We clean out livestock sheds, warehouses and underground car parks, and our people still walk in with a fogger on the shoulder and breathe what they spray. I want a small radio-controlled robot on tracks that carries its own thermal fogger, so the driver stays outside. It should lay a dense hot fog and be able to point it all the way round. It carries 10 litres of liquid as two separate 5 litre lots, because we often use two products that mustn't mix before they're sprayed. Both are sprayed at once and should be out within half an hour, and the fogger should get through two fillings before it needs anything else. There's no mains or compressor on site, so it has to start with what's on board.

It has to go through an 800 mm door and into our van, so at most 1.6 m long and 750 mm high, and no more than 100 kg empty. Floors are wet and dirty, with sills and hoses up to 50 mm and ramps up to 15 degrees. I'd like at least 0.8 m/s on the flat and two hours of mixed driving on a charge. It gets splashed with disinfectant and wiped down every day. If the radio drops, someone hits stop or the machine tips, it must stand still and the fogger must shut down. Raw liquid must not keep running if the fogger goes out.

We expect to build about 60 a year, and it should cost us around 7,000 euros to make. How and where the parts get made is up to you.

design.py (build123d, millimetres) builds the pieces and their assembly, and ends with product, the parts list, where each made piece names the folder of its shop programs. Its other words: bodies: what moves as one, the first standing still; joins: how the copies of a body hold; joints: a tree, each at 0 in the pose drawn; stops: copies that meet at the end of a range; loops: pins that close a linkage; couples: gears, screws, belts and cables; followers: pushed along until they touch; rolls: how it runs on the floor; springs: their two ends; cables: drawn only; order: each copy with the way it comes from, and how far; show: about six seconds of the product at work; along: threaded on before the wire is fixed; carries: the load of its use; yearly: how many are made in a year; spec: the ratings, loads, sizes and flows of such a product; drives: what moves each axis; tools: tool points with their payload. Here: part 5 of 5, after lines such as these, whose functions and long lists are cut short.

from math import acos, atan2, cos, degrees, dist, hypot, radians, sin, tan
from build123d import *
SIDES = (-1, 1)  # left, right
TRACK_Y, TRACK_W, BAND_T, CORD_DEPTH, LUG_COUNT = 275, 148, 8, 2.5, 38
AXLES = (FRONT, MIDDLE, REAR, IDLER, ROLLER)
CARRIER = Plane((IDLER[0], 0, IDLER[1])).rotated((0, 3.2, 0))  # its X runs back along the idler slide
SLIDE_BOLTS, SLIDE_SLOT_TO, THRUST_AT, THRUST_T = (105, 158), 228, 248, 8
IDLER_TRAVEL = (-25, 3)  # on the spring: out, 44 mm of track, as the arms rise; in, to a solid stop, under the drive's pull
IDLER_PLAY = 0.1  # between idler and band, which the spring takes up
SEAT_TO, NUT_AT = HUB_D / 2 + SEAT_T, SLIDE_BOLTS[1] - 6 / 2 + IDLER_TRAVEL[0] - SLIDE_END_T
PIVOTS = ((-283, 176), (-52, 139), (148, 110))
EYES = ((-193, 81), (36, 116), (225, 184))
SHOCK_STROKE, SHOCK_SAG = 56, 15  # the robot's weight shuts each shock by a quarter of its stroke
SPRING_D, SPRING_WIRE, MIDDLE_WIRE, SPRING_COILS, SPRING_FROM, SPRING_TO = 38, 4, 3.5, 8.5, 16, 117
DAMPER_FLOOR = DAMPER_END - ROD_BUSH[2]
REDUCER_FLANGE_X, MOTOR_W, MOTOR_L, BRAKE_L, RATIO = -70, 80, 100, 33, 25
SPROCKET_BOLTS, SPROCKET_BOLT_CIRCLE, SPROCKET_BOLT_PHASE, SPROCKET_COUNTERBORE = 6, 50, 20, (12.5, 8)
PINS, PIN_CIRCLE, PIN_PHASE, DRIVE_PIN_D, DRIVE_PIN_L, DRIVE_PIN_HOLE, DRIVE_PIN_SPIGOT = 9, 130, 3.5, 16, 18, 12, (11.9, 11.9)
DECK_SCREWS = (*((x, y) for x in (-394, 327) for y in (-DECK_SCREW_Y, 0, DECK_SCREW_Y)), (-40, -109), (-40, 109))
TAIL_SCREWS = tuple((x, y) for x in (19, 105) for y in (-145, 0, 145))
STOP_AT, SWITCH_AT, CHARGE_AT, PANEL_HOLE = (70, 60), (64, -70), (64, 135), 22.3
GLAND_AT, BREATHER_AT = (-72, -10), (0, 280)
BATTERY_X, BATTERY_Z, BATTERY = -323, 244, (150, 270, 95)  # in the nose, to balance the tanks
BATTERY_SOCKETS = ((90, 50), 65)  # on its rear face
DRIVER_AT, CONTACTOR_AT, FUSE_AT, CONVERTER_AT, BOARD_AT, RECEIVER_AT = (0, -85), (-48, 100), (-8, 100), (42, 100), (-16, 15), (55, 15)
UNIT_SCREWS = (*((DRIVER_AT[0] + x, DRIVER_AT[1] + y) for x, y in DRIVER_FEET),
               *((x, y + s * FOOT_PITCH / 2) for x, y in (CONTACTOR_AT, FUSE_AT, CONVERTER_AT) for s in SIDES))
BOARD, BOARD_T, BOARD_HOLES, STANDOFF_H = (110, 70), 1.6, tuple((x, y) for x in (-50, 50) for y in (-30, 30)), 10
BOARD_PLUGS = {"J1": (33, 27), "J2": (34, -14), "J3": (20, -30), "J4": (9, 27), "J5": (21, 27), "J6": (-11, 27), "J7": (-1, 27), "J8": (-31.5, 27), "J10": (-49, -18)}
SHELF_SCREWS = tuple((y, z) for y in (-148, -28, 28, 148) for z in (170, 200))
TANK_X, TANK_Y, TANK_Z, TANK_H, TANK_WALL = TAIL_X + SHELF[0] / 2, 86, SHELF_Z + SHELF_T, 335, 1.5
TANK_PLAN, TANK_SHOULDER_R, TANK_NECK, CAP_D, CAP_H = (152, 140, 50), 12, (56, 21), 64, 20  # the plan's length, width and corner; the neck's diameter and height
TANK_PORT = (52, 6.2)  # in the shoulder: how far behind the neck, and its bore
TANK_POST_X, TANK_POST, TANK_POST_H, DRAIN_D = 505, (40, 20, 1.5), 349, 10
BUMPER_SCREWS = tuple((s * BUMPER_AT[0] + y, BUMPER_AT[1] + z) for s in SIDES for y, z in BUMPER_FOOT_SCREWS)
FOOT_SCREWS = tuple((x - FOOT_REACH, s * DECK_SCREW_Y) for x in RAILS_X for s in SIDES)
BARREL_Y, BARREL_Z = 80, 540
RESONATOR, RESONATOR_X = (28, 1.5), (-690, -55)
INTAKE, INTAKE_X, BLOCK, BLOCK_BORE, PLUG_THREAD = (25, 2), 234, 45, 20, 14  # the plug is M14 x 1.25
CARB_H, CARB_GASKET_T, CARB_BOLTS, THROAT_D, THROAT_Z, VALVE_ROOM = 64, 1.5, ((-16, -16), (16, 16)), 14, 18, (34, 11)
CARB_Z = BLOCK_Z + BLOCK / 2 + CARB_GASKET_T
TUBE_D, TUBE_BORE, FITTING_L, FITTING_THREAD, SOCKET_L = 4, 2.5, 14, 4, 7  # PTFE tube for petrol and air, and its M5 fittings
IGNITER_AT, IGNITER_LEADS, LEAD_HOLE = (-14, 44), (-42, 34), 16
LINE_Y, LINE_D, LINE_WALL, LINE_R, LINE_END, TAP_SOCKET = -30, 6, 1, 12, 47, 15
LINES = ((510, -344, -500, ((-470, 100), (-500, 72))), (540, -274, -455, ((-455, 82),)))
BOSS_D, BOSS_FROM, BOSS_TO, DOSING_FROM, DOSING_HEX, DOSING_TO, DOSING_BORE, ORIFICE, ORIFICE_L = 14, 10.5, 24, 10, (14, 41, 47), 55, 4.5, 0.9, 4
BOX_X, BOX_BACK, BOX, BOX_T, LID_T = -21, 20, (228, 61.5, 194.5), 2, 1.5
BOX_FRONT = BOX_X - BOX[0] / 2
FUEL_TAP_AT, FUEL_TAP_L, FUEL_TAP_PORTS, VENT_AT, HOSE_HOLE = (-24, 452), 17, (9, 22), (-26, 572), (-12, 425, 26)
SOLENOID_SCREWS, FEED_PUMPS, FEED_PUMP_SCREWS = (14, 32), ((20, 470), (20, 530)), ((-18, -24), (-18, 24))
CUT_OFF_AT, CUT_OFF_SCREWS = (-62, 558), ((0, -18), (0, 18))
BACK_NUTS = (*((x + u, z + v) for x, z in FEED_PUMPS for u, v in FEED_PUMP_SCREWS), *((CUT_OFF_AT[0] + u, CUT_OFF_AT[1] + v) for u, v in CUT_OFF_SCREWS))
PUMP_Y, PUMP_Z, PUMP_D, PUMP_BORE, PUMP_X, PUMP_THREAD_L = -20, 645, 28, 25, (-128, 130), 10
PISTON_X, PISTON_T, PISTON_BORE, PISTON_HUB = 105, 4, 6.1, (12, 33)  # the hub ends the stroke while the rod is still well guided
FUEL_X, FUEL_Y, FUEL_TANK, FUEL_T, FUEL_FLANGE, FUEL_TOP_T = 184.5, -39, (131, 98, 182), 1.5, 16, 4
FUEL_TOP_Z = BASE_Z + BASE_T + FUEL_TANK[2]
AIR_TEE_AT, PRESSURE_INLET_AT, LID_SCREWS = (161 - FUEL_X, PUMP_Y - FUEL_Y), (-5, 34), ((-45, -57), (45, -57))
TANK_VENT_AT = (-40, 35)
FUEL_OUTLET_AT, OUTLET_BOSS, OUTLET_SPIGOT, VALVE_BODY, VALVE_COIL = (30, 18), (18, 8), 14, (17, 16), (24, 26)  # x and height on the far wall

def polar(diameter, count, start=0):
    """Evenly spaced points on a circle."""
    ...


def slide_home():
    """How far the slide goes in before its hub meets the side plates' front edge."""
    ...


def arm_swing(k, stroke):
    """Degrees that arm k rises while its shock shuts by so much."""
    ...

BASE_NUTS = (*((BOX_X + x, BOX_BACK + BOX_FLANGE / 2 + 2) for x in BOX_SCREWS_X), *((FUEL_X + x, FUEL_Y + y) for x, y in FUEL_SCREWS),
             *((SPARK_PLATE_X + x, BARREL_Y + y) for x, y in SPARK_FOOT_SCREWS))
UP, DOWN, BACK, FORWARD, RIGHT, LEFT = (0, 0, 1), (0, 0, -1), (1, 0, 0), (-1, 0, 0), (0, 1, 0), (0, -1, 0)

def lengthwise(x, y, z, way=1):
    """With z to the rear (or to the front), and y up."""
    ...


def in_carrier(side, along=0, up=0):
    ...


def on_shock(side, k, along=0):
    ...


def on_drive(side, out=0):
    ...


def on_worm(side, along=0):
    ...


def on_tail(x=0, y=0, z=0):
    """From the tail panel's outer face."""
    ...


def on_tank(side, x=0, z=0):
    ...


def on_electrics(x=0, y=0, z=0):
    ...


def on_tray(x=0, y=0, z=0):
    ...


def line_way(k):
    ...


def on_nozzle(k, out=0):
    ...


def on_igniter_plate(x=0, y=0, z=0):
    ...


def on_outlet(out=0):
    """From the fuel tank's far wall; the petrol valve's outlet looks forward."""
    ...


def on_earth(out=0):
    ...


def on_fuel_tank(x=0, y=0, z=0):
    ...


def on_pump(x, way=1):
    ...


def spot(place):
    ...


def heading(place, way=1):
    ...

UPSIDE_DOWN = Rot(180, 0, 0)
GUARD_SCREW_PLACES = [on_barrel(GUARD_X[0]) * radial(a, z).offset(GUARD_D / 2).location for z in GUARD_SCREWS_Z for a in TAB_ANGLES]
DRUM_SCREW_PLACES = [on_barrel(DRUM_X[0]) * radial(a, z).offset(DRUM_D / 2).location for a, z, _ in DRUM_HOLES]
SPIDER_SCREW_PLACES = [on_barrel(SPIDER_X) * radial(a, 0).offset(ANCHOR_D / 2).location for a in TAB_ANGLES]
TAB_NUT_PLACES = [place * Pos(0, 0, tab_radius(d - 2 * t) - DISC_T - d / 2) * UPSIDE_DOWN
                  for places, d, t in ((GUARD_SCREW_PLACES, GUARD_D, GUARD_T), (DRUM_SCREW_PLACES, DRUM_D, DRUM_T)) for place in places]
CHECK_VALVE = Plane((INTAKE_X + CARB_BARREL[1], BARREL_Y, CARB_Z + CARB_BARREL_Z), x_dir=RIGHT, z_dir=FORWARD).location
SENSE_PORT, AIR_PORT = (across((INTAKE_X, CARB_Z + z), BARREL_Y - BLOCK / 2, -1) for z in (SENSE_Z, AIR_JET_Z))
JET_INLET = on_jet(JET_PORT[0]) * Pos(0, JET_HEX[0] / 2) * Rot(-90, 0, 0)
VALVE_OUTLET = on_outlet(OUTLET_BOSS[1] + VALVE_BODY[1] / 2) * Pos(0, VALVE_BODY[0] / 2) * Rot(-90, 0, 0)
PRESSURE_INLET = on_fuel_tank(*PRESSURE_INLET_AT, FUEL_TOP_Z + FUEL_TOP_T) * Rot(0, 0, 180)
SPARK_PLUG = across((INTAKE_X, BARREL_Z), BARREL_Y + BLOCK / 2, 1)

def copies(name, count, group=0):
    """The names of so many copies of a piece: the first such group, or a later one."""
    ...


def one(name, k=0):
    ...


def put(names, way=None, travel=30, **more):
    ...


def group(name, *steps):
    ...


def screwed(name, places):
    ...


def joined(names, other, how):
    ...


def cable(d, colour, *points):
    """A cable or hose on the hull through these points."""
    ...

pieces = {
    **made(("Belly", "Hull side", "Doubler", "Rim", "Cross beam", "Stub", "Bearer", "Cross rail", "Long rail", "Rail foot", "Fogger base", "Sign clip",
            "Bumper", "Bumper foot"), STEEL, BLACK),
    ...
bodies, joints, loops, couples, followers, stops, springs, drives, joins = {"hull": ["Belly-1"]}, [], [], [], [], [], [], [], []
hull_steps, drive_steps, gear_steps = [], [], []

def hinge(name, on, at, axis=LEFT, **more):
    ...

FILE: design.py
def wheel_names(i, k):
    return copies("Road wheel", 2, 3 * i + k) if k < 3 else copies(("Idler wheel", "Return roller")[k - 3], 2, i)


def bearing_steps(n):
    """The axle goes into hub n, and a bearing is pressed in from each end."""
    rings = zip(copies("Wheel bearing inner", 2, n), copies("Wheel bearing outer", 2, n))
    return [put(one("Axle", n), RIGHT, 120), *(put(list(pair), (0, e, 0), 55) for pair, e in zip(rings, SIDES))]

for i, (s, side) in enumerate(zip(SIDES, ("left", "right"))):
    y, out, inward = s * TRACK_Y, (0, s, 0), (0, -s, 0)
    along, above = tuple(CARRIER.x_dir), tuple(CARRIER.z_dir)
    ahead, below = tuple(-CARRIER.x_dir), tuple(-CARRIER.z_dir)
    plates, slide, track_name = copies("Side plate", 2, i), one("Idler slide", i), one("Track", i)

    # the drive: motor, worm reducer, shaft cartridge and sprocket
    drive, rotor, shaft = f"{side} drive", f"{side} rotor", one("Drive shaft", i)
    inner_rings, outer_rings = copies("Drive bearing inner", 2, i), copies("Drive bearing outer", 2, i)
    bodies[drive] = [shaft, *inner_rings, *(one(name, i) for name in ("Reducer wheel", "Bearing spacer", "Reducer key", "Hub key", "Sprocket hub", "Shaft cap",
                                                                      "Shaft washer", "Shaft screw", "Sprocket")),
                     *copies("Sprocket washer", SPROCKET_BOLTS, i), *copies("Sprocket screw", SPROCKET_BOLTS, i),
                     *(c for name in ("Outer drive pin", "Inner drive pin", "Drive pin screw") for c in copies(name, PINS, i))]
    bodies[rotor] = [one("Motor rotor", i), one("Reducer worm", i)]
    hinge(drive, "hull", spot(on_drive(s, 22)))
    hinge(rotor, "hull", spot(on_worm(s, MOTOR_L / 2)), heading(on_worm(s)))
    couples.append({"follows": rotor, "drive": drive, "ratio": RATIO, "between": [one("Reducer worm", i), one("Reducer wheel", i)], "unit": True})
    drives.append({"joint": drive, "by": [one("Motor stator", i), one("Motor rotor", i)], "rated": 24, "peak": 48, "speed": 3000 / RATIO * 6, "brake": True})
    joins += [*joined(inner_rings, shaft, "press"), *joined([*outer_rings, one("Shaft seal", i)], one("Bearing housing", i), "press")]
    drive_steps += [
        group(f"{side} gearmotor", put([one(name, i) for name in ("Reducer case", "Reducer wheel", "Reducer worm")]),
              put([one(name, i) for name in ("Motor stator", "Motor rotor", "Motor brake")], heading(on_worm(s)), 40),
              put(copies("Motor screw", 4, i), heading(on_worm(s)), 20), put(copies("Housing stud", 2, i), out, 12)),
        put(f"@{side} gearmotor", path=[[0, -s * 60, 0], [0, 0, 55], [-115, 0, 0], [0, 0, 220]]),
        group(f"{side} cartridge", put(one("Bearing housing", i)), put([inner_rings[0], outer_rings[0]], inward, 25), put(shaft, inward, 100),
              put(one("Bearing spacer", i), out, 80), put([inner_rings[1], outer_rings[1]], out, 60), put(one("Shaft seal", i), out, 40),
              put([one("Reducer key", i), one("Hub key", i)], tuple(Plane(on_drive(s)).x_dir), 55), put(one("Housing gasket", i), inward, 90)),
        put(f"@{side} cartridge", out, 100), put([*copies("Housing screw", 2, i), *copies("Housing nut", 2, i)], out, 110),
        put(one("Sprocket hub", i), out, 70), *(put(one(name, i), out, 55) for name in ("Shaft cap", "Shaft washer", "Shaft screw")),
        group(f"{side} sprocket", put(one("Sprocket", i)), put(copies("Inner drive pin", PINS, i), inward, 15), put(copies("Outer drive pin", PINS, i), out, 15),
              put(copies("Drive pin screw", PINS, i), out, 60))]

    # the carrier, a TIG weldment, with the tensioner; its spring gives the track 160 N, and keeps the screw's thread loaded and locked
    tension, nut, adjuster = f"{side} tensioner", f"{side} tension nut", f"{side} tension screw"
    slide_end, stop_tube, seat, idler_spring = (one(name, i) for name in ("Slide end", "Stop tube", "Spring seat", "Idler spring"))
    between_plates = [one("Carrier top", i), one("Thrust wall", i), *copies("Post spacer", 2, i), one("Hub", 5 * i + 4)]
    joins += [*joined(between_plates, plates[0], "weld"), *joined(between_plates, plates[1], "weld"), [one("Hub", 5 * i + 3), slide, "weld"],
              [stop_tube, slide_end, "weld"], *joined(copies("Slide nut", 2, i), slide, "press")]
    bodies[tension] = [slide, seat, one("Hub", 5 * i + 3), *copies("Wheel bearing outer", 2, 5 * i + 3), *(one(name, i) for name in ("Slide pad", "Slide bolt", "Stop bolt")),
                       *(c for name in ("Slide spacer", "Slide washer", "Slide nut") for c in copies(name, 2, i))]
    bodies[nut], bodies[adjuster] = [slide_end, stop_tube, idler_spring], [one("Tension screw", i), *copies("Thrust nut", 2, i)]
    nut_range = [-IDLER_TRAVEL[1] - IDLER_PLAY, round(slide_home() - IDLER_TRAVEL[0] - 0.01, 2)]  # from solid against a new track, to home for a change of track
    joints += [{"name": nut, "type": "slide", "on": "hull", "moves": nut, "at": list(spot(in_carrier(s, NUT_AT))), "axis": list(along), "range": nut_range},
               {"name": tension, "type": "slide", "on": nut, "moves": tension, "at": list(spot(in_carrier(s, NUT_AT))), "axis": list(along), "range": list(IDLER_TRAVEL)}]
    hinge(adjuster, "hull", spot(in_carrier(s, THRUST_AT + THRUST_T / 2)), ahead, range=[round(at / 1.5 * 360, 1) for at in nut_range])
    followers.append({"joint": tension, "between": [wheel_names(i, 3)[0], track_name], "toward": -1})
    couples.append({"follows": nut, "drive": adjuster, "ratio": 1.5 / 360, "between": [slide_end, one("Tension screw", i)]})
    stops += [{"joint": tension, "at": IDLER_TRAVEL[0], "between": [one("Stop bolt", i), slide_end]}, {"joint": tension, "at": IDLER_TRAVEL[1], "between": [seat, stop_tube]},
              {"joint": nut, "at": nut_range[0], "between": [wheel_names(i, 3)[0], track_name]},
              {"joint": nut, "at": nut_range[1], "between": [one("Hub", 5 * i + 3), plates[0]]}]
    springs.append({"copy": idler_spring, "from": [nut, list(spot(in_carrier(s, NUT_AT)))], "to": [tension, list(spot(in_carrier(s, SEAT_TO)))]})
    unit_steps = [
        put(plates[0]), put([*between_plates[1:]], RIGHT, 80), put(between_plates[0], above, 20), put(plates[1], RIGHT, 20), *bearing_steps(5 * i + 4),
        put(one("Tension screw", i), along, 152), *(put(thin_nut, ahead, 150) for thin_nut in copies("Thrust nut", 2, i)),
        group(f"{side} nut", put(slide_end), put(stop_tube, ahead, 10)),
        group(f"{side} slide", put(slide), put(one("Hub", 5 * i + 3), RIGHT, 80), put(copies("Slide nut", 2, i), below, 55), *bearing_steps(5 * i + 3),
              put(seat, along, 190), put(idler_spring, along, 190), put(f"@{side} nut", along, 190), put(one("Slide pad", i), above, 5)),
        put(f"@{side} slide", ahead, 230), put(copies("Slide washer", 2, i), above, 5), put(copies("Slide spacer", 2, i), above, 10),
        put([one("Slide bolt", i), one("Stop bolt", i)], above, 30)]

    # three swing arms, each a TIG weldment, with their shocks
    for k, place in enumerate(("front", "middle", "rear")):
        a, n = 3 * i + k, 5 * i + k
        arm, damper, rod = (f"{side} {place} {part}" for part in ("arm", "damper", "rod"))
        cheeks, hub_name, pivot, bushes = copies(f"{place.title()} arm", 2, i), one("Hub", n), one("Pivot tube", a), copies("Pivot bush", 2, a)
        body_name, rod_bush, plug, rod_name, piston, piston_screw, bump, eye = (one(name, a) for name in (
            "Damper body", "Rod bush", "Damper plug", "Damper rod", "Damper piston", "Damper screw", "Bump ring", "Damper eye"))
        coil, retainer = (one(f"Middle {name.lower()}", i) if k == 1 else one(name, 2 * i + k // 2) for name in ("Spring", "Spring retainer"))
        lower_screws, upper_screws, down = copies("Lower shock screw", 2, a), copies("Upper shock screw", 2, a), heading(on_shock(s, k))
        up = heading(on_shock(s, k), -1)
        bodies[arm] = [*cheeks, hub_name, pivot, *bushes, *copies("Wheel bearing outer", 2, n), one("Lower shock pin", a), one("Lower shock spacer", a), *lower_screws]
        bodies[damper], bodies[rod] = [body_name, rod_bush, plug, coil], [rod_name, piston, piston_screw, bump, retainer, eye]
        hinge(arm, "hull", (PIVOTS[k][0], y, PIVOTS[k][1]), range=[round(arm_swing(k, -SHOCK_SAG) + 0.01, 2), round(arm_swing(k, SHOCK_STROKE - SHOCK_SAG) - 0.01, 2)])
        hinge(damper, "hull", spot(on_shock(s, k)))
        joints.append({"name": rod, "type": "slide", "on": damper, "moves": rod, "at": list(spot(on_shock(s, k, DAMPER_FLOOR))), "axis": list(down),
                       "range": [SHOCK_SAG - SHOCK_STROKE, SHOCK_SAG]})
        loops.append({"between": [rod, arm], "at": [EYES[k][0], y, EYES[k][1]], "axis": list(LEFT)})
        stops += [{"joint": arm, "at": at, "between": [name, body_name]} for at, name in zip(joints[-3]["range"], (piston, bump))]
        # the spring's lower end sits on its retainer, and reaches the arm through the eye
        springs.append({"copy": coil, "from": [damper, list(spot(on_shock(s, k, SPRING_FROM)))], "to": [arm, list(spot(on_shock(s, k, SPRING_TO)))]})
        joins += [*joined(cheeks, hub_name, "weld"), *joined(cheeks, pivot, "weld"), *joined(bushes, pivot, "press"),
                  *joined([rod_bush, plug], body_name, "press"), [bump, rod_name, "press"]]
        unit_steps += [
            group(f"{side} {place} plunger", put(rod_name), put(piston, up, 10), put(piston_screw, up, 25)),
            group(f"{side} {place} shock", put(body_name), put(rod_bush, down, 20), put(f"@{side} {place} plunger", up, 150), put(bump, down, 20),
                  put([coil, retainer], down, 110), put(eye, down, 15), put(plug, up, 10), put(one("Lower shock pin", a), LEFT, 50),
                  put(one("Lower shock spacer", a), RIGHT, 30), *(put(pin, (0, e, 0), 15) for pin, e in zip(copies("Upper shock pin", 2, a), SIDES))),
            group(f"{side} {place} swing arm", put(cheeks[0]), put([hub_name, pivot], RIGHT, 20), put(cheeks[1], RIGHT, 20),
                  *(put(b, (0, e, 0), 15) for b, e in zip(bushes, SIDES)), put(one("Pivot sleeve", a), RIGHT, 70), *bearing_steps(n),
                  put(f"@{side} {place} shock", up, 60), *(put(c, (0, e, 0), 20) for c, e in zip(lower_screws, SIDES))),
            put(f"@{side} {place} swing arm", down if k == 2 else DOWN, 170), put(one("Pivot bolt", a), out, 95), put(one("Pivot nut", a), inward, 20),
            *(put(c, (0, e, 0), 20) for c, e in zip(upper_screws, SIDES))]

    for k, (place, on) in enumerate((("front wheel", f"{side} front arm"), ("middle wheel", f"{side} middle arm"), ("rear wheel", f"{side} rear arm"),
                                     ("idler", tension), ("roller", "hull"))):
        n, name, discs = 5 * i + k, f"{side} {place}", wheel_names(i, k)
        bodies[name] = [one("Axle", n), *discs, *(c for piece in ("Wheel bearing inner", "Wheel washer", "Wheel nut") for c in copies(piece, 2, n))]
        hinge(name, on, (AXLES[k][0], y, AXLES[k][1]))
        couples.append({"follows": name, "drive": drive, "between": [discs[0], one("Sprocket", i)], "belt": track_name})
        joins += [*joined(copies("Wheel bearing inner", 2, n), one("Axle", n), "press"), *joined(copies("Wheel bearing outer", 2, n), one("Hub", n), "press")]
    wheel_steps = {e: [put([wheel_names(i, k)[j] for k in range(5)], (0, e, 0), 45),
                       *(put([copies(piece, 2, 5 * i + k)[j] for k in range(5)], (0, e, 0), 20) for piece in ("Wheel washer", "Wheel nut"))] for j, e in enumerate(SIDES)}

    # the track slides on with its sprocket while the outer wheels are off
    gear_steps += [group(f"{side} track unit", *unit_steps, *wheel_steps[-s]), put(f"@{side} track unit", out, 130), put(copies("Post washer", 2, i), out, 5),
                   put(copies("Post screw", 2, i), out, 25),
                   group(f"{side} track", put(f"@{side} sprocket"), put(track_name, BACK, 60)), put(f"@{side} track", out, 160),
                   *(put(copies(name, SPROCKET_BOLTS, i), out, 60) for name in ("Sprocket washer", "Sprocket screw")), *wheel_steps[s]]

    # the hull, a MIG weldment
    wall = one("Hull side", i)
    joins += [*joined(["Belly-1", "Rim-1", one("Doubler", i), *copies("Cross beam", 2), *copies("Bearer", 4)], wall, "weld"),
              [one("Doubler", i), "Belly-1", "weld"], *([stub, beam, "weld"] for stub, beam in zip(copies("Stub", 2, i), copies("Cross beam", 2)))]
    hull_steps += [group(f"{side} hull side", put(wall), put(one("Doubler", i), inward, 15)), put(f"@{side} hull side", out, 30)]

# the liquid taps, the fuel tap and the hand pump
for k, (z, x, *_) in enumerate(LINES):
    name = ("lower tap", "upper tap")[k]
    bodies[name] = [one("Tap lever", k)]
    hinge(name, "hull", (x, LINE_Y, z), range=[0, 90], holds_by=[one("Tap lever", k), one("Tap body", k)])
bodies["fuel tap"] = ["Fuel tap wing-1"]
hinge("fuel tap", "hull", (BOX_FRONT - FUEL_TAP_L, *FUEL_TAP_AT), FORWARD, range=[0, 90], holds_by=["Fuel tap wing-1", "Fuel tap-1"])
bodies["hand pump"] = [f"{name}-1" for name in ("Pump rod", "Pump grip", "Piston", "Pump cup", "Piston washer", "Piston nut")]
PUMP_STROKE = PISTON_X - PISTON_HUB[1] - PUMP_X[0]
joints.append({"name": "hand pump", "type": "slide", "on": "hull", "moves": "hand pump", "at": list(spot(on_pump(PUMP_X[0]))), "axis": list(FORWARD),
               "range": [0, PUMP_STROKE], "holds_by": ["Pump cup-1", "Pump barrel-1"]})
stops += [{"joint": "hand pump", "at": at, "between": [name, "Pump guide cap-1"]} for at, name in ((0, "Pump grip-1"), (PUMP_STROKE, "Piston-1"))]

TABBED, FUEL_WALLS = (*copies("Guard ring", 2), "Drum cap-1"), ("Fuel tank wall-1", "Outlet wall-1")
RIVET_NUTS = copies("Rivet nut", len(DECK_SCREWS + FOOT_SCREWS + TAIL_SCREWS))
joins += [
    *joined([*copies("Bearer", 2, 1), "Rim-1"], "Belly-1", "weld"), *joined(copies("Shelf nut", len(SHELF_SCREWS)), "Belly-1", "press"),
    *joined([*copies("Bumper nut", len(BUMPER_SCREWS)), *copies("Camera nut", 2)], "Belly-1", "press"), *joined(copies("Camera nut", 2, 1), "Shelf-1", "press"),
    *joined(copies("Bumper foot", 2), "Bumper-1", "weld"),
    *joined([*copies("Shelf end", 2), "Tank post-1"], "Shelf-1", "weld"), *joined(["Tank post-1", "Igniter plate-1"], "Tank strap-1", "tie"),
    *(join for k in range(4) for join in joined(copies("Bearer nut", 2, k), one("Bearer", k), "press")),
    *joined(RIVET_NUTS, "Rim-1", "stake"),  # set with a rivet tool, after coating
    *([pad, strap, "glue"] for pad, strap in zip(copies("Battery pad", 2), copies("Battery strap", 2))),
    ["Receiver-1", "Electrics plate-1", "glue"], ["Igniter-1", "Igniter plate-1", "glue"],  # silicone adhesive; the receiver sits on double-sided tape
    *([collar, tank, "press"] for collar, tank in zip(copies("Tank collar", 2), copies("Tank", 2))), *joined(copies("Tank", 2), "Shelf-1", "rests"),
    # the fogger's frame is MIG welded; jackets, engine and fuel tank are TIG welded; the pump's posts are soft soldered to their rail
    *(join for rail in copies("Cross rail", 2) for join in joined([*copies("Long rail", 2), "Fogger base-1"], rail, "weld")),
    *joined(copies("Rail foot", 2), "Cross rail-1", "weld"), *joined(copies("Rail foot", 2, 1), "Cross rail-2", "weld"),
    *joined(copies("Sign clip", 2), "Fogger base-1", "weld"),
    *joined([*copies("Guard ring", 2), "Drum front-1", "Jacket ring-1", "Anchor ring-1"], "Nozzle tube-1", "weld"), ["Inner jacket-1", "Jacket ring-1", "weld"],
    *joined(["Drum front-1", "Jacket ring-1", *copies("Saddle", 2)], "Drum-1", "weld"), ["Plug cap-1", "Spark plug-1", "press"],
    *joined([*copies("Injection boss", 2), "Spider-1", "Chamber cone-1"], "Resonator-1", "weld"), *joined(["Chamber cone-1", "Chamber head-1"], "Chamber-1", "weld"),
    *joined(["Chamber head-1", "Intake block-1"], "Intake pipe-1", "weld"),
    *(join for k, disc in enumerate(TABBED) for join in joined(copies("Tab nut", 3, k), disc, "press")),
    *(join for wall in FUEL_WALLS for join in joined(["Fuel tank floor-1", "Fuel tank top-1"], wall, "weld")),
    [*FUEL_WALLS, "weld"], ["Outlet boss-1", "Outlet wall-1", "weld"], ["Filler neck-1", "Fuel tank top-1", "weld"],
    *joined(["Guard lid-1", "Guard floor-1"], "Louvred guard-1", "weld"),
    *joined(copies("Pump post", 2), "Pump rail-1", "solder"), *joined(copies("Pump post", 2), "Pump barrel-1", "clamp"),
    *joined(copies("Base nut", len(BASE_NUTS)), "Fogger base-1", "press"), *joined(copies("Box nut", len(BACK_NUTS) + 2), "Box chassis-1", "press"),
    *joined(copies("Sign pad", 2), "Box cover-1", "glue"), *joined(copies("Sign pad", 2), "Sign-1", "glue"),
    *(join for k, level in enumerate(("Lower", "Upper")) for join in (*joined([one("Union nut", k), one("Tap body", k)], f"{level} nozzle line-1", "crimp"),
                                                                     *joined([one("Tap body", k), one("Solenoid valve", k)], f"{level} feed line-1", "crimp")))]

tail_out, tail_in = heading(on_tail()), heading(on_tail(), -1)
order = [
    put("Belly-1"), put(copies("Shelf nut", len(SHELF_SCREWS)), FORWARD, 10),
    put([*copies("Bumper nut", len(BUMPER_SCREWS)), *copies("Camera nut", 2)], BACK, 10),
    *(group(f"bearer {k + 1}", put(one("Bearer", k)), put(copies("Bearer nut", 2, k), DOWN, 5)) for k in range(4)),
    put(["@bearer 3", "@bearer 4"], UP, 30), put("Rim-1", UP, 30), *hull_steps[:2], put(["@bearer 1", "@bearer 2"], RIGHT, 400), *hull_steps[2:],
    put(copies("Cross beam", 2), LEFT, 420), put(copies("Stub", 2), LEFT, 50), put(copies("Stub", 2, 1), RIGHT, 50),
    put(RIVET_NUTS[:-len(TAIL_SCREWS)], UP, 25), put(RIVET_NUTS[-len(TAIL_SCREWS):], tail_out, 25), put("Breather-1", BACK, 12), put("Breather nut-1", FORWARD, 12),
    group("shelf", put("Shelf-1"), put(copies("Camera nut", 2, 1), FORWARD, 10), put("Shelf end-1", LEFT, 10), put("Shelf end-2", RIGHT, 10), put("Tank post-1", UP, 70)),
    put("@shelf", BACK, 20), put(copies("Shelf screw", len(SHELF_SCREWS)), BACK, 15),
    group("bumper", put("Bumper-1"), put(copies("Bumper foot", 2), BACK, 10)), put("@bumper", FORWARD, 20), put(copies("Bumper screw", len(BUMPER_SCREWS)), FORWARD, 15),
    put("Camera-1", FORWARD, 10), put(copies("Camera screw", 2), FORWARD, 15), put("Camera-2", BACK, 10), put(copies("Camera screw", 2, 1), BACK, 15),
    *drive_steps, *gear_steps,
    group("battery", put("Battery tray-1"), put("Battery-1", UP, 25)), put("@battery", path=[[0, 0, 2], [30, 0, 0], [0, 0, 130]]),
    *(step for k in range(2) for step in (group(f"strap {k + 1}", put(one("Battery strap", k)), put(one("Battery pad", k), DOWN, 10)), put(f"@strap {k + 1}", UP, 150))),
    put(copies("Strap screw", 4), UP, 15),
    group("electrics", put("Electrics plate-1"), put(["Motor driver-1", "Contactor-1", "Fuse holder-1", "Converter-1", "Receiver-1", *copies("Standoff", 4)], UP, 20),
          put(copies("Unit screw", len(UNIT_SCREWS)), UP, 12), put("Control board-1", UP, 20), put(copies("Board screw", 4), UP, 10)),
    put("@electrics", UP, 260), put(copies("Electrics screw", 4), UP, 15),
    group("tail", put("Tail panel-1"), put(["Stop button-1", "Main switch-1", "Charge socket-1"], tail_out, 50), put(copies("Panel nut", 3), tail_in, 45)),
    put("Tail gasket-1", tail_out, 10), put("@tail", tail_out, 55), put(copies("Tail screw", len(TAIL_SCREWS)), tail_out, 15),
    group("deck", put("Deck-1"), put("Gland-1", UP, 12), put("Gland nut-1", DOWN, 10)),
    put("Deck gasket-1", UP, 10), put("@deck", UP, 20), put(copies("Deck screw", len(DECK_SCREWS)), UP, 15),
    *(group(name, put(disc), *(put(one("Tab nut", n), heading(TAB_NUT_PLACES[n]), 5) for n in range(3 * k, 3 * k + 3)))
      for k, (name, disc) in enumerate(zip(("front ring", "rear ring", "cap"), TABBED))),
    group("engine", put("Resonator-1"), put("Spider-1", FORWARD, 225), *(put(one("Injection boss", k), line_way(k), 10) for k in range(2)), put("Chamber cone-1", BACK, 15),
          put("Chamber-1", BACK, 10), put("Chamber head-1", BACK, 10), put("Intake pipe-1", BACK, 10), put("@cap", BACK, 65), put("Intake block-1", BACK, 10)),
    group("barrel", put("Nozzle tube-1"), put("Jacket ring-1", BACK, 10), put("Inner jacket-1", BACK, 10), put("Drum-1", BACK, 340), put("Drum front-1", FORWARD, 600),
          put("@rear ring", FORWARD, 600), put("Anchor ring-1", FORWARD, 300), put("@front ring", FORWARD, 170), put(copies("Saddle", 2), DOWN, 30),
          put("@engine", BACK, 880), *screwed("Spider screw", SPIDER_SCREW_PLACES), *screwed("Drum screw", DRUM_SCREW_PLACES),
          put("Barrel guard-1", FORWARD, 600), *screwed("Guard screw", GUARD_SCREW_PLACES),
          *(put(one(name, k), line_way(k), 40) for k in range(2) for name in ("Nozzle washer", "Dosing nozzle")),
          group("carburettor", put("Carburettor-1"), put("Jet washer-1", RIGHT, 5), put("Fuel jet-1", RIGHT, 25), put("Sense valve-1", LEFT, 8), put("Air jet-1", LEFT, 8),
                put("Check valve-1", FORWARD, 8), put("Jet inlet-1", heading(JET_INLET), 8),
                group("needle", put("Fuel needle-1"), put("Needle nut-1", LEFT, 45), put("Needle seal-1", LEFT, 32)), put("@needle", RIGHT, 42)),
          group("intake valve", put("Valve plate-1"), put("Diaphragm-1", DOWN, 5), put("Diaphragm stop-1", DOWN, 5), put("Diaphragm screw-1", UP, 12)),
          put("Carburettor gasket-1", UP, 5), put("@carburettor", UP, 10), put("Carburettor gasket-2", UP, 5), put("@intake valve", UP, 15),
          put(copies("Carburettor screw", 2), UP, 85), put("Air cover-1", UP, 15), put(copies("Cover screw", 2), DOWN, 15), put("Spark plug-1", RIGHT, 20),
          put("Plug cap-1", RIGHT, 30), put("Earth tag-1", LEFT, 5), put("Earth screw-1", LEFT, 10)),
    group("igniter", put("Igniter plate-1"), put(["Lead grommet-1", "Igniter-1"], BACK, 12), put("Igniter cover-1", BACK, 25), put(copies("Cover screw", 2, 1), FORWARD, 15)),
    group("box", put("Box chassis-1"), put(copies("Box nut", len(BACK_NUTS)), RIGHT, 5), put(copies("Box nut", 2, len(BACK_NUTS) // 2), DOWN, 5),
          put([*copies("Feed pump", 2), "Pressure switch-1"], LEFT, 70), put([*copies("Feed pump screw", 4), *copies("Pressure switch screw", 2)], LEFT, 45),
          put(["Fuel tap-1", "Fuel tap wing-1"], FORWARD, 22), put(["Stop valve-1", "Stop knob-1"], FORWARD, 22), put(copies("Valve nut", 2), BACK, 20),
          put("Grommet-1", BACK, 10)),
    group("box cover", put("Box cover-1"), put(copies("Sign pad", 2), LEFT, 10), put("Sign-1", LEFT, 10)),
    group("fuel tank", put("Fuel tank floor-1"), *(put(wall, UP, 10) for wall in FUEL_WALLS), put("Outlet boss-1", RIGHT, 10), put("Fuel tank top-1", UP, 10),
          put("Filler neck-1", UP, 30), put(["Air tee-1", "Pressure inlet-1", "Tank vent-1"], UP, 10), put("Fuel cap seal-1", UP, 5), put("Fuel cap-1", UP, 18),
          put("Petrol valve-1", RIGHT, 20), put("Fuel outlet-1", FORWARD, 8)),
    group("hand pump", put("Pump rail-1"), put(copies("Pump post", 2), UP, 10), put("Pump barrel-1", FORWARD, 270),
          put(copies("Clamp washer", 2), LEFT, 5), put(copies("Clamp screw", 2), LEFT, 30), put(copies("Clamp nut", 2), RIGHT, 15),
          group("plunger", put("Pump rod-1"), *(put(f"{name}-1", BACK, 55) for name in ("Piston", "Pump cup", "Piston washer", "Piston nut"))),
          put("@plunger", BACK, 300), put("Pump outlet cap-1", BACK, 15), put("Air elbow-1", BACK, 8), put("Pump guide cap-1", FORWARD, 50), put("Pump grip-1", FORWARD, 30)),
    group("louvred guard", put("Louvred guard-1"), put("Guard lid-1", UP, 5), put("Guard floor-1", DOWN, 5)),
    *(group(f"{level} line", put(f"{level} nozzle line-1"), put(one("Union nut", k), tuple(-v for v in line_way(k)), 18),
            put([one("Tap body", k), one("Tap lever", k)], BACK, 15), put(f"{level} feed line-1", BACK, 15)) for k, level in enumerate(("Lower", "Upper"))),
    group("fogger", put("Fogger base-1"), put(copies("Base nut", len(BASE_NUTS)), DOWN, 5), put(copies("Cross rail", 2), DOWN, 10), put(copies("Long rail", 2), DOWN, 25),
          put(copies("Rail foot", 4), DOWN, 10), put(copies("Sign clip", 2), UP, 10),
          put("@box", UP, 20), put(copies("Box screw", 2), UP, 10), put("@fuel tank", UP, 20), *(put(name, UP, 10) for name in copies("Fuel tank screw", 4)),
          put("@igniter", UP, 10), put(copies("Igniter plate screw", 2), UP, 10),
          put("@barrel", RIGHT, 150), put(copies("Saddle screw", 4), DOWN, 15), put(copies("Saddle nut", 4), UP, 10),
          put("@Upper line", line_way(1), 40), put("@Lower line", line_way(0), 40), put(copies("Solenoid valve", 2), path=[[20, 0, 0], [0, -70, 0]]),
          put(copies("Solenoid screw", 4), FORWARD, 8),
          put("@box cover", path=[[0, 0, 14], [0, -70, 0]]), put("@hand pump", UP, 20), put(copies("Pump rail screw", 2), UP, 10),
          put("@louvred guard", LEFT, 70), put(copies("Lid screw", 2), UP, 10)),
    put("@fogger", UP, 40), put(copies("Foot screw", 4), UP, 20),
    *(put(collar, UP, 100) for collar in copies("Tank collar", 2)),  # each tank's round foot leads it into its collar
    *(step for k in range(2) for step in (group(f"tank {k + 1}", put(one("Tank", k)), put(one("Tank cap", k), UP, 28)), put(f"@tank {k + 1}", UP, 110))),
    put("Tank strap-1", in_place="tied"), put("Strap buckle-1", along="Tank strap-1")]


def end_on(place, rise=20):
    """The last two points of a lead that comes down on a terminal."""
    return spot(place * Pos(0, 0, rise)), spot(place)


def lead(d, colour, start, *rest):
    """A lead from one terminal to another by way of these points."""
    return cable(d, colour, *end_on(start, 3 * d)[::-1], *rest[:-1], *end_on(rest[-1], 3 * d))


def unit_pole(at, height, row, x=0):
    return on_electrics(at[0] + x, at[1] + 12 * row, height + 8)


def driver_plug(end, y):
    return on_electrics(DRIVER_AT[0] + 48 * end, DRIVER_AT[1] + y, 40)


def board_plug(name):
    return on_electrics(*BOARD_AT, STANDOFF_H + BOARD_T + 7) * Pos(*BOARD_PLUGS[name])


def battery_socket(k, y=0):
    return on_tray(BATTERY[0] / 2 + 12, BATTERY_SOCKETS[0][k] + y, BATTERY_SOCKETS[1]) * Rot(0, 90, 0)


def under_tail(at, depth, y=0):
    return on_tail(at[0], at[1] + y, -depth) * UPSIDE_DOWN


def motor_socket(side, y):
    return on_worm(side, MOTOR_L - 25) * Pos(MOTOR_W / 2 + 8, side * y) * Rot(0, 90, 0)


def brake_lead(side):
    return on_worm(side, MOTOR_L + BRAKE_L / 2) * Pos(36, 0) * Rot(0, 90, 0)


def through_grommet(y, z):
    """Three points of a line that leaves the equipment box through its rear wall."""
    return [(BOX_X + BOX[0] / 2 + x, HOSE_HOLE[0] + y + aside, HOSE_HOLE[1] + z) for x, aside in ((-16, 0), (0, 0), (13, 9))]


def in_port(place, mouth=FITTING_L):
    """The first three points of a tube that is held in a port."""
    return [spot(place * Pos(0, 0, mouth + out)) for out in (-SOCKET_L, 0, 4)]


def in_elbow(place):
    return in_port(place * Pos(0, 0, 4) * Rot(0, -90, 0), 11)


def through_plate(y, z):
    """Three points of a lead from the igniter's side through the grommet in its plate."""
    x, up = IGNITER_LEADS[0] + y, IGNITER_LEADS[1] + z
    return [spot(on_igniter_plate(*at)) for at in ((IGNITER_AT[0] - 11, up, 11), (x + 2, up, 7), (x, up, -2))]


def tank_port(side):
    return [spot(on_tank(side, TANK_PORT[0], z)) for z in (8, TANK_H - 30, TANK_H + 2)]


RED, WIRE, GREY, HOSE = "red rubber", "black rubber", "grey rubber", "#dfe4e4 plastic"
TEE = spot(on_fuel_tank(*AIR_TEE_AT, FUEL_TOP_Z + FUEL_TOP_T + 6))
SPLICE, SLEEVE_MOUTH = (GLAND_AT[0], GLAND_AT[1], 440), (660, -40, 479)
NECK_CORD = [*((TANK_POST_X - TANK_POST[0] / 2 + x, y, TANK_Z + TANK_H + 8) for x, y in ((-2.5, 0), (-2, -13))),
             *((TANK_X + x, y - TANK_Y, TANK_Z + TANK_H + 2) for x, y in polar(TANK_NECK[0] + 3, 8, 180)[:5]), (TANK_X + TANK_NECK[0] / 2 + 1.5, 0, TANK_Z + TANK_H + 2)]
TAP_IN, TAP_OUT = (Plane((BOX_FRONT - FUEL_TAP_PORTS[0], *FUEL_TAP_AT), z_dir=way).location for way in (RIGHT, DOWN))
SWITCH_PORT = lengthwise(CUT_OFF_AT[0], BOX_BACK - BOX_T - 16, CUT_OFF_AT[1])
VENT_PORT = on_fuel_tank(*TANK_VENT_AT, FUEL_TOP_Z + FUEL_TOP_T + 4) * Rot(0, -90, 0)

#   48 V, 40 A, 6 mm2: pack (20 Ah) - 40 A fuse - main switch - contactor - two-channel driver - pack. Each motor takes 10.5 A rated and 21 A peak
#     from its own channel through 3 x 2.5 mm2, and reports to it through a five-core Hall cable.
#   Pre-charge, 0.5 A: two leads from the contactor's studs (J10) pass a fuse, a relay and 100 ohms on the board. The board measures the driver's side,
#     and closes the contactor only when that has charged; if it stays charged with the contactor open, the board keeps the brakes shut.
#   12 V, 10 A, 1.5 mm2: the converter, fed behind the main switch through its 5 A fuse, supplies the control board (J1). Its low-side outputs switch the
#     contactor's coil (J4, 0.4 A), both motor brakes (J6, J7, 0.9 A each), and on J8 each feed pump with its solenoid valve (0.8 A a pair),
#     the igniter (0.8 A) and the petrol valve (0.3 A).
#   Stop circuit: the stop button (J5) lies in the 12 V feed of all these and of the relay. Pressed, it drops the contactor, the brakes close, the liquid
#     stops, and the petrol valve shuts at the tank, which puts the engine out. The main switch does the same, and so does the board on the driver's
#     command, on loss of signal, and when its tilt switch says that the robot has tipped.
#   Flame watch: the pressure switch (J8) hangs on the engine alone, by a dead-end tube that empties in 0.3 s; neither tank nor hand pump can close it.
#     It lies in the feed of feed pumps and solenoid valves, and the board reads it: when it opens, liquid and petrol stay off until a new start.
#   Starting: the hand pump blows through the air jet and puts 0.05 bar on the tank. The board sparks, and opens the petrol valve for a sixth of each
#     second, which gives 8 parts of air to 1 of petrol; it holds the valve open once the pressure switch closes, and gives up after 20 s.
#   15 kV: igniter - high-tension lead - plug cap - spark plug - intake block - earth lead - igniter, apart from the 12 V.
#   5 V, 0.1 A: the board's regulator feeds its processor and the receiver (J2); J3 is the serial line to the driver.
#   Plugs on the board: J1 is a JST VH, J5 a Molex Mini-Fit Jr., J10 a JST NV, J3 a JST PH, and the others JST XH. Only J4, J6 and J7 are alike,
#     and these have the same pin-out.
#   Charging: the socket on the tail panel goes straight to the pack's 10 A fuse and protection board.
cables = [
    # traction supply
    lead(6, RED, battery_socket(0, 5), (-175, 104, 292), (-144, 113, 225), unit_pole(FUSE_AT, 24, 1)),
    lead(6, RED, unit_pole(FUSE_AT, 24, -1), (-100, 70, 222), (40, 20, 245), (200, -20, 270), (330, -76, 272), under_tail(SWITCH_AT, 42, -5)),
    lead(6, RED, under_tail(SWITCH_AT, 42, 5), (335, -55, 262), (200, -5, 258), (20, 34, 262), (-135, 70, 250), unit_pole(CONTACTOR_AT, 56, -1)),
    lead(6, RED, unit_pole(CONTACTOR_AT, 56, 1), (-200, 90, 232), (-200, -15, 222), driver_plug(-1, 36)),
    lead(6, WIRE, battery_socket(0, -5), (-192, 55, 292), (-186, -25, 265), (-182, -58, 220), driver_plug(-1, 24)),
    lead(6, WIRE, under_tail(CHARGE_AT, 24), (340, 100, 290), (130, 60, 320), (-120, 52, 320), battery_socket(1)),
    *(lead(2, RED, unit_pole(CONTACTOR_AT, 56, s), (-194, 84 + 12 * s, 200), (-199 - 2 * s, 40, 182), board_plug("J10") * Pos(0, 2.5 * s)) for s in SIDES),
    # 12 V supply
    lead(3, RED, unit_pole(CONTACTOR_AT, 56, -1), (-132, 78, 200), unit_pole(CONVERTER_AT, 30, -1, -10)),
    lead(3, WIRE, driver_plug(-1, 24), (-142, -20, 195), (-85, 65, 192), unit_pole(CONVERTER_AT, 30, -1, 10)),
    *(lead(3, colour, unit_pole(CONVERTER_AT, 30, 1, 10 * s), (-106 + 8 * s, 85, 198), (-114 + 4 * s, 52, 180), board_plug("J1") * Pos(2.5 * s, 0))
      for s, colour in zip(SIDES, (RED, WIRE))),
    # control
    cable(3, GREY, *end_on(board_plug("J2"), 12)[::-1], (-98, 0, 158), *end_on(on_electrics(RECEIVER_AT[0], RECEIVER_AT[1] - 15, 15), 9)),
    lead(4, GREY, board_plug("J3"), (-156, -50, 185), (-173, -95, 190), driver_plug(-1, -30)),
    cable(4, GREY, *end_on(board_plug("J4"), 14)[::-1], (-164, 56, 166), (-180, 68, 158), spot(on_electrics(CONTACTOR_AT[0], CONTACTOR_AT[1] - 21, 30))),
    lead(4, GREY, board_plug("J5"), (-105, 42, 205), (40, 48, 235), (200, 50, 255), (335, 60, 268), under_tail(STOP_AT, 42)),
    # motors, Hall sensors and brakes
    lead(8, WIRE, driver_plug(1, -34), (-40, -125, 228), (90, -150, 305), (200, -158, 338), motor_socket(-1, 9)),
    lead(8, WIRE, driver_plug(1, 34), (-40, -20, 232), (90, 105, 310), (195, 150, 338), motor_socket(1, 9)),
    lead(5, GREY, driver_plug(1, -18), (-45, -105, 212), (100, -120, 292), (205, -135, 320), motor_socket(-1, -10)),
    lead(5, GREY, driver_plug(1, 18), (-45, -40, 212), (110, 80, 294), (208, 125, 320), motor_socket(1, -10)),
    lead(4, GREY, board_plug("J6"), (-120, -10, 205), (40, -90, 255), (160, -140, 308), brake_lead(-1)),
    lead(4, GREY, board_plug("J7"), (-115, 58, 210), (40, 105, 255), (160, 142, 308), brake_lead(1)),
    cable(3, WIRE, SPLICE, (-66, 0, 480), (CUT_OFF_AT[0], 0, 530), (CUT_OFF_AT[0], 0, CUT_OFF_AT[1] - 12)),
    cable(7, WIRE, *end_on(board_plug("J8"), 25)[::-1], (-150, 28, 235), (-85, -4, 305), (GLAND_AT[0], GLAND_AT[1] + 0.8, 350), (GLAND_AT[0], GLAND_AT[1] + 0.8, 405), SPLICE),
    *(cable(3, WIRE, SPLICE, (-55, 8, z - 20), (0, 10, z - 28), (85, 0, z - 22), (84, -2, z), (x + 50, -2, z)) for x, z in FEED_PUMPS),
    *(cable(3, WIRE, SPLICE, (-80, 6, z - 25), (-88, 6, z), (BOX_FRONT + BOX_T + 33, 6, z)) for z, *_ in LINES),
    cable(3, WIRE, SPLICE, (-20, 2, 430), *through_grommet(9, 3), (113, 16, 412), (150, 20, 404), (188, 46, 405), spot(on_outlet(OUTLET_BOSS[1] + 34) * Pos(0, VALVE_COIL[0] / 2))),
    cable(4, WIRE, SPLICE, (-20, -4, 436), *through_grommet(5, 7.5), (112, 16, 441), (150, 20, 452), (222, 20, 478), (247, 27, 530), (252, 33, 566), *through_plate(-3, 2.5)[::-1]),
    # the spark's way out and back, both in glass-braided silicone wire
    cable(5, WIRE, *through_plate(1, -3), (253, 40, 562), (249, 42, 520), (240, 70, 497), (234, 125, 492), *(spot(SPARK_PLUG * Pos(0, y, 44)) for y in (36, 22))),
    cable(2.5, WIRE, *through_plate(3, 3), (256, 46, 566), (256, 47, 515), (251, 52, 504), *(spot(on_earth(2) * Pos(0, y)) for y in (-22, -16))),
    cable(1.2, WIRE, *end_on(on_electrics(RECEIVER_AT[0], RECEIVER_AT[1] + 15, 15))[::-1], (-68, 10, 270), (-70, -12, 315), (GLAND_AT[0], GLAND_AT[1] - 3.5, 350),
          (GLAND_AT[0], GLAND_AT[1] - 3.5, 400), (-55, -22, 414), *through_grommet(-9.5, 2)[:2], (100, -24, 420), (101, -42, 404), (92, -54, 398),
          (42, -52, 406), (18, -50, 470), (-14, -50, 535), (-28, -46, 588)),  # aerial
    # liquid: a dip tube from each tank, both in one sleeve, to the feed pumps and on to the solenoid valves
    *(cable(6, HOSE, *tank_port(s), (598, s * 64 - 8, 505), (630, s * 24 - 30, 503), SLEEVE_MOUTH) for s in SIDES),

    cable(14, WIRE, SLEEVE_MOUTH, (671, -40, 450), (648, -30, 393), (621, -12, 335), (619, -12, 275), (627, -60, 228), (627, -120, 198), (623, -160, 180),
          (600, -172, 180), (565, -171, 192), (529, -171, 215), (496, -171, 259), (455, -166, 322), (427, -150, 346), (390, -135, 365), (349, -125, 384), (304, -105, 392),
          (277, -45, 402), (265, 8, 410),
          (245, 21, 424), (220, 19, 437), (185, 19, 436), (124, 20, 425), (106, 3, 421), *through_grommet(0, -4)[1::-1]),
    *(cable(6, HOSE, through_grommet(0, -4)[0], (20, -25, 425), (-40, -30, z - 63), (-62, -19, z - 45), (-55, -11, z - 18), (x - 54, -10, z - 9),
            (x - 48 + SOCKET_L, -10, z - 9)) for x, z in FEED_PUMPS),
    *(cable(6, HOSE, (x - 48 + SOCKET_L, -10, z + 9), (x - 54, -10, z + 9), (-52, -16, (z + 9 + line[0]) / 2), (-74, LINE_Y, line[0]),
            *in_port(lengthwise(BOX_FRONT + BOX_T, LINE_Y, line[0]), 44)[1::-1]) for (x, z), line in zip(FEED_PUMPS, LINES)),
    # air: pump to tank and air jet; engine pressure to the tank, and apart from that to the pressure switch; the tank's vent to the stop valve
    cable(6, HOSE, (*TEE[:2], PUMP_Z - 10), (*TEE[:2], TEE[2] - 4)),
    cable(TUBE_D, HOSE, (TEE[0] + 4, *TEE[1:]), (TEE[0] + 11, *TEE[1:]), (181, -17, 593), (189, -8, 607), (201, 2, 614), (216, 13, 606), (230, 27, 595),
          *in_port(AIR_PORT)[::-1]),
    cable(TUBE_D, WIRE, *in_elbow(PRESSURE_INLET), (205, 0, 591), (210, 16, 597), (206, 45, 600), *in_elbow(CHECK_VALVE)[::-1]),
    cable(TUBE_D, HOSE, *in_port(SENSE_PORT), (232, 24, 569), (226, 15, 540), (208, 15, 492), (160, 15, 464), (120, 15, 456), *through_grommet(0, 9.2)[::-1], (40, -28, 448),
          (15, -28, 540), (-4, -20, 563), *in_port(SWITCH_PORT, 22)[::-1]),
    cable(TUBE_D, HOSE, *in_port(VENT_PORT, 11), (119, -4, 586), (109, -8, 574), (107, -14, 470), (104, -16, 442), *through_grommet(-5, 7.5)[1::-1], (40, -35, 445),
          (15, -35, 540), (-25, -31, 570), (-90, -26, 572), *in_port(lengthwise(BOX_FRONT, *VENT_AT), 18)[::-1]),
    # petrol: from the valve at the tank's foot to the tap and back to the jet, along the base, outside the box and well under the drum
    cable(TUBE_D, HOSE, *in_port(VALVE_OUTLET), (150, 28, 411), (100, 28, 410), (-90, 28, 410), (-128, 29, 422), (-143, 22, 443), *in_port(TAP_IN, FUEL_TAP_PORTS[1])[::-1]),
    cable(TUBE_D, HOSE, *in_port(TAP_OUT, FUEL_TAP_PORTS[1]), (-153, -25, 408), (-180, -26, 402), (-205, -2, 402), (-185, 24, 402), (-130, 31, 402), (0, 31, 403),
          (100, 31, 403), (160, 32, 405), (186, 48, 420), (196, 90, 465), (202, 110, 520), (207, 109, 554), *in_port(JET_INLET)[::-1]),
    # the cord that lashes the tanks' necks to the post, and its free end; a tie on the hose
    cable(3, WIRE, *NECK_CORD, *((x, -y, z) for x, y, z in NECK_CORD[-2::-1])),
    cable(2.5, WIRE, NECK_CORD[1], (488, -16, 503), (487, -15, 515), (483, -14, 530)),
    cable(3, "white plastic", (566, -165, 150), (566, -169, 170), (566, -180, 196), (564, -170, 212), (562, -162, 220), (562, -157, 205)),
]

CRUISE = 12 * 360 / PINS  # degrees a second at the sprockets: twelve teeth, 0.63 m/s

product = {
    "name": "Tracked fogging robot",
    "yearly": 60,
    "pieces": pieces, "bodies": bodies, "joins": joins, "joints": joints, "loops": loops, "couples": couples, "stops": stops, "springs": springs,
    "followers": followers, "drives": drives,
    "rolls": {"along": list(FORWARD), "driven_by": "left middle wheel",
              "wheels": [[f"{side} middle wheel", wheel_names(i, 1)[0]] for i, side in enumerate(("left", "right"))]},
    "tools": [{"on": "Shelf-1", "at": [TANK_X, 0, TANK_Z + TANK_H / 2], "payload_kg": 10}],  # the liquid; with fogger and tanks the chassis carries 22 kg
    "carries": [{"on": ["Shelf-1"], "newtons": 110}],
    "cables": cables, "order": order,
    "show": [{"move": {"fuel tap": 90}, "seconds": 0.3}, *({"move": {"hand pump": at}, "seconds": 0.35} for at in (200, 0, 200, 0)),
             {"move": {"lower tap": 90, "upper tap": 90}, "seconds": 0.5},
             *({"move": {"left drive": CRUISE * (k + 1) / 2, "right drive": CRUISE * (k + 1) / 2,
                         **{f"{side} {place} arm": 12 * (j == k - 1) for side in ("left", "right") for j, place in enumerate(("front", "middle", "rear"))}},
                "seconds": 0.5, "steady": True} for k in range(7)),
             {"move": {"lower tap": 0, "upper tap": 0}, "seconds": 0.5}],
    "spec": {"grams": 80800,
             "size": [1466, 705, 672], "volts": 48, "watts": 900,
             "loads": [{"in": "Fuel tank wall-1", "bar": 0.4}],
             "flows": [*({"of": "water", "bar": 0.4, "in": [BOX_FRONT + BOX_T + 40, LINE_Y, LINES[k][0]], "out": list(spot(on_nozzle(k, DOSING_FROM + 1))),
                          "open": {tap: 90}, "shut": {tap: 0}, "bore": ORIFICE} for k, tap in enumerate(("lower tap", "upper tap"))),
                       {"of": "exhaust gas", "bar": 0.4, "in": [INTAKE_X, BARREL_Y, CARB_Z + CARB_H - VALVE_ROOM[1] + 2],
                        "out": [RESONATOR_X[0] + 5, BARREL_Y, BARREL_Z], "bore": 8}]},
}
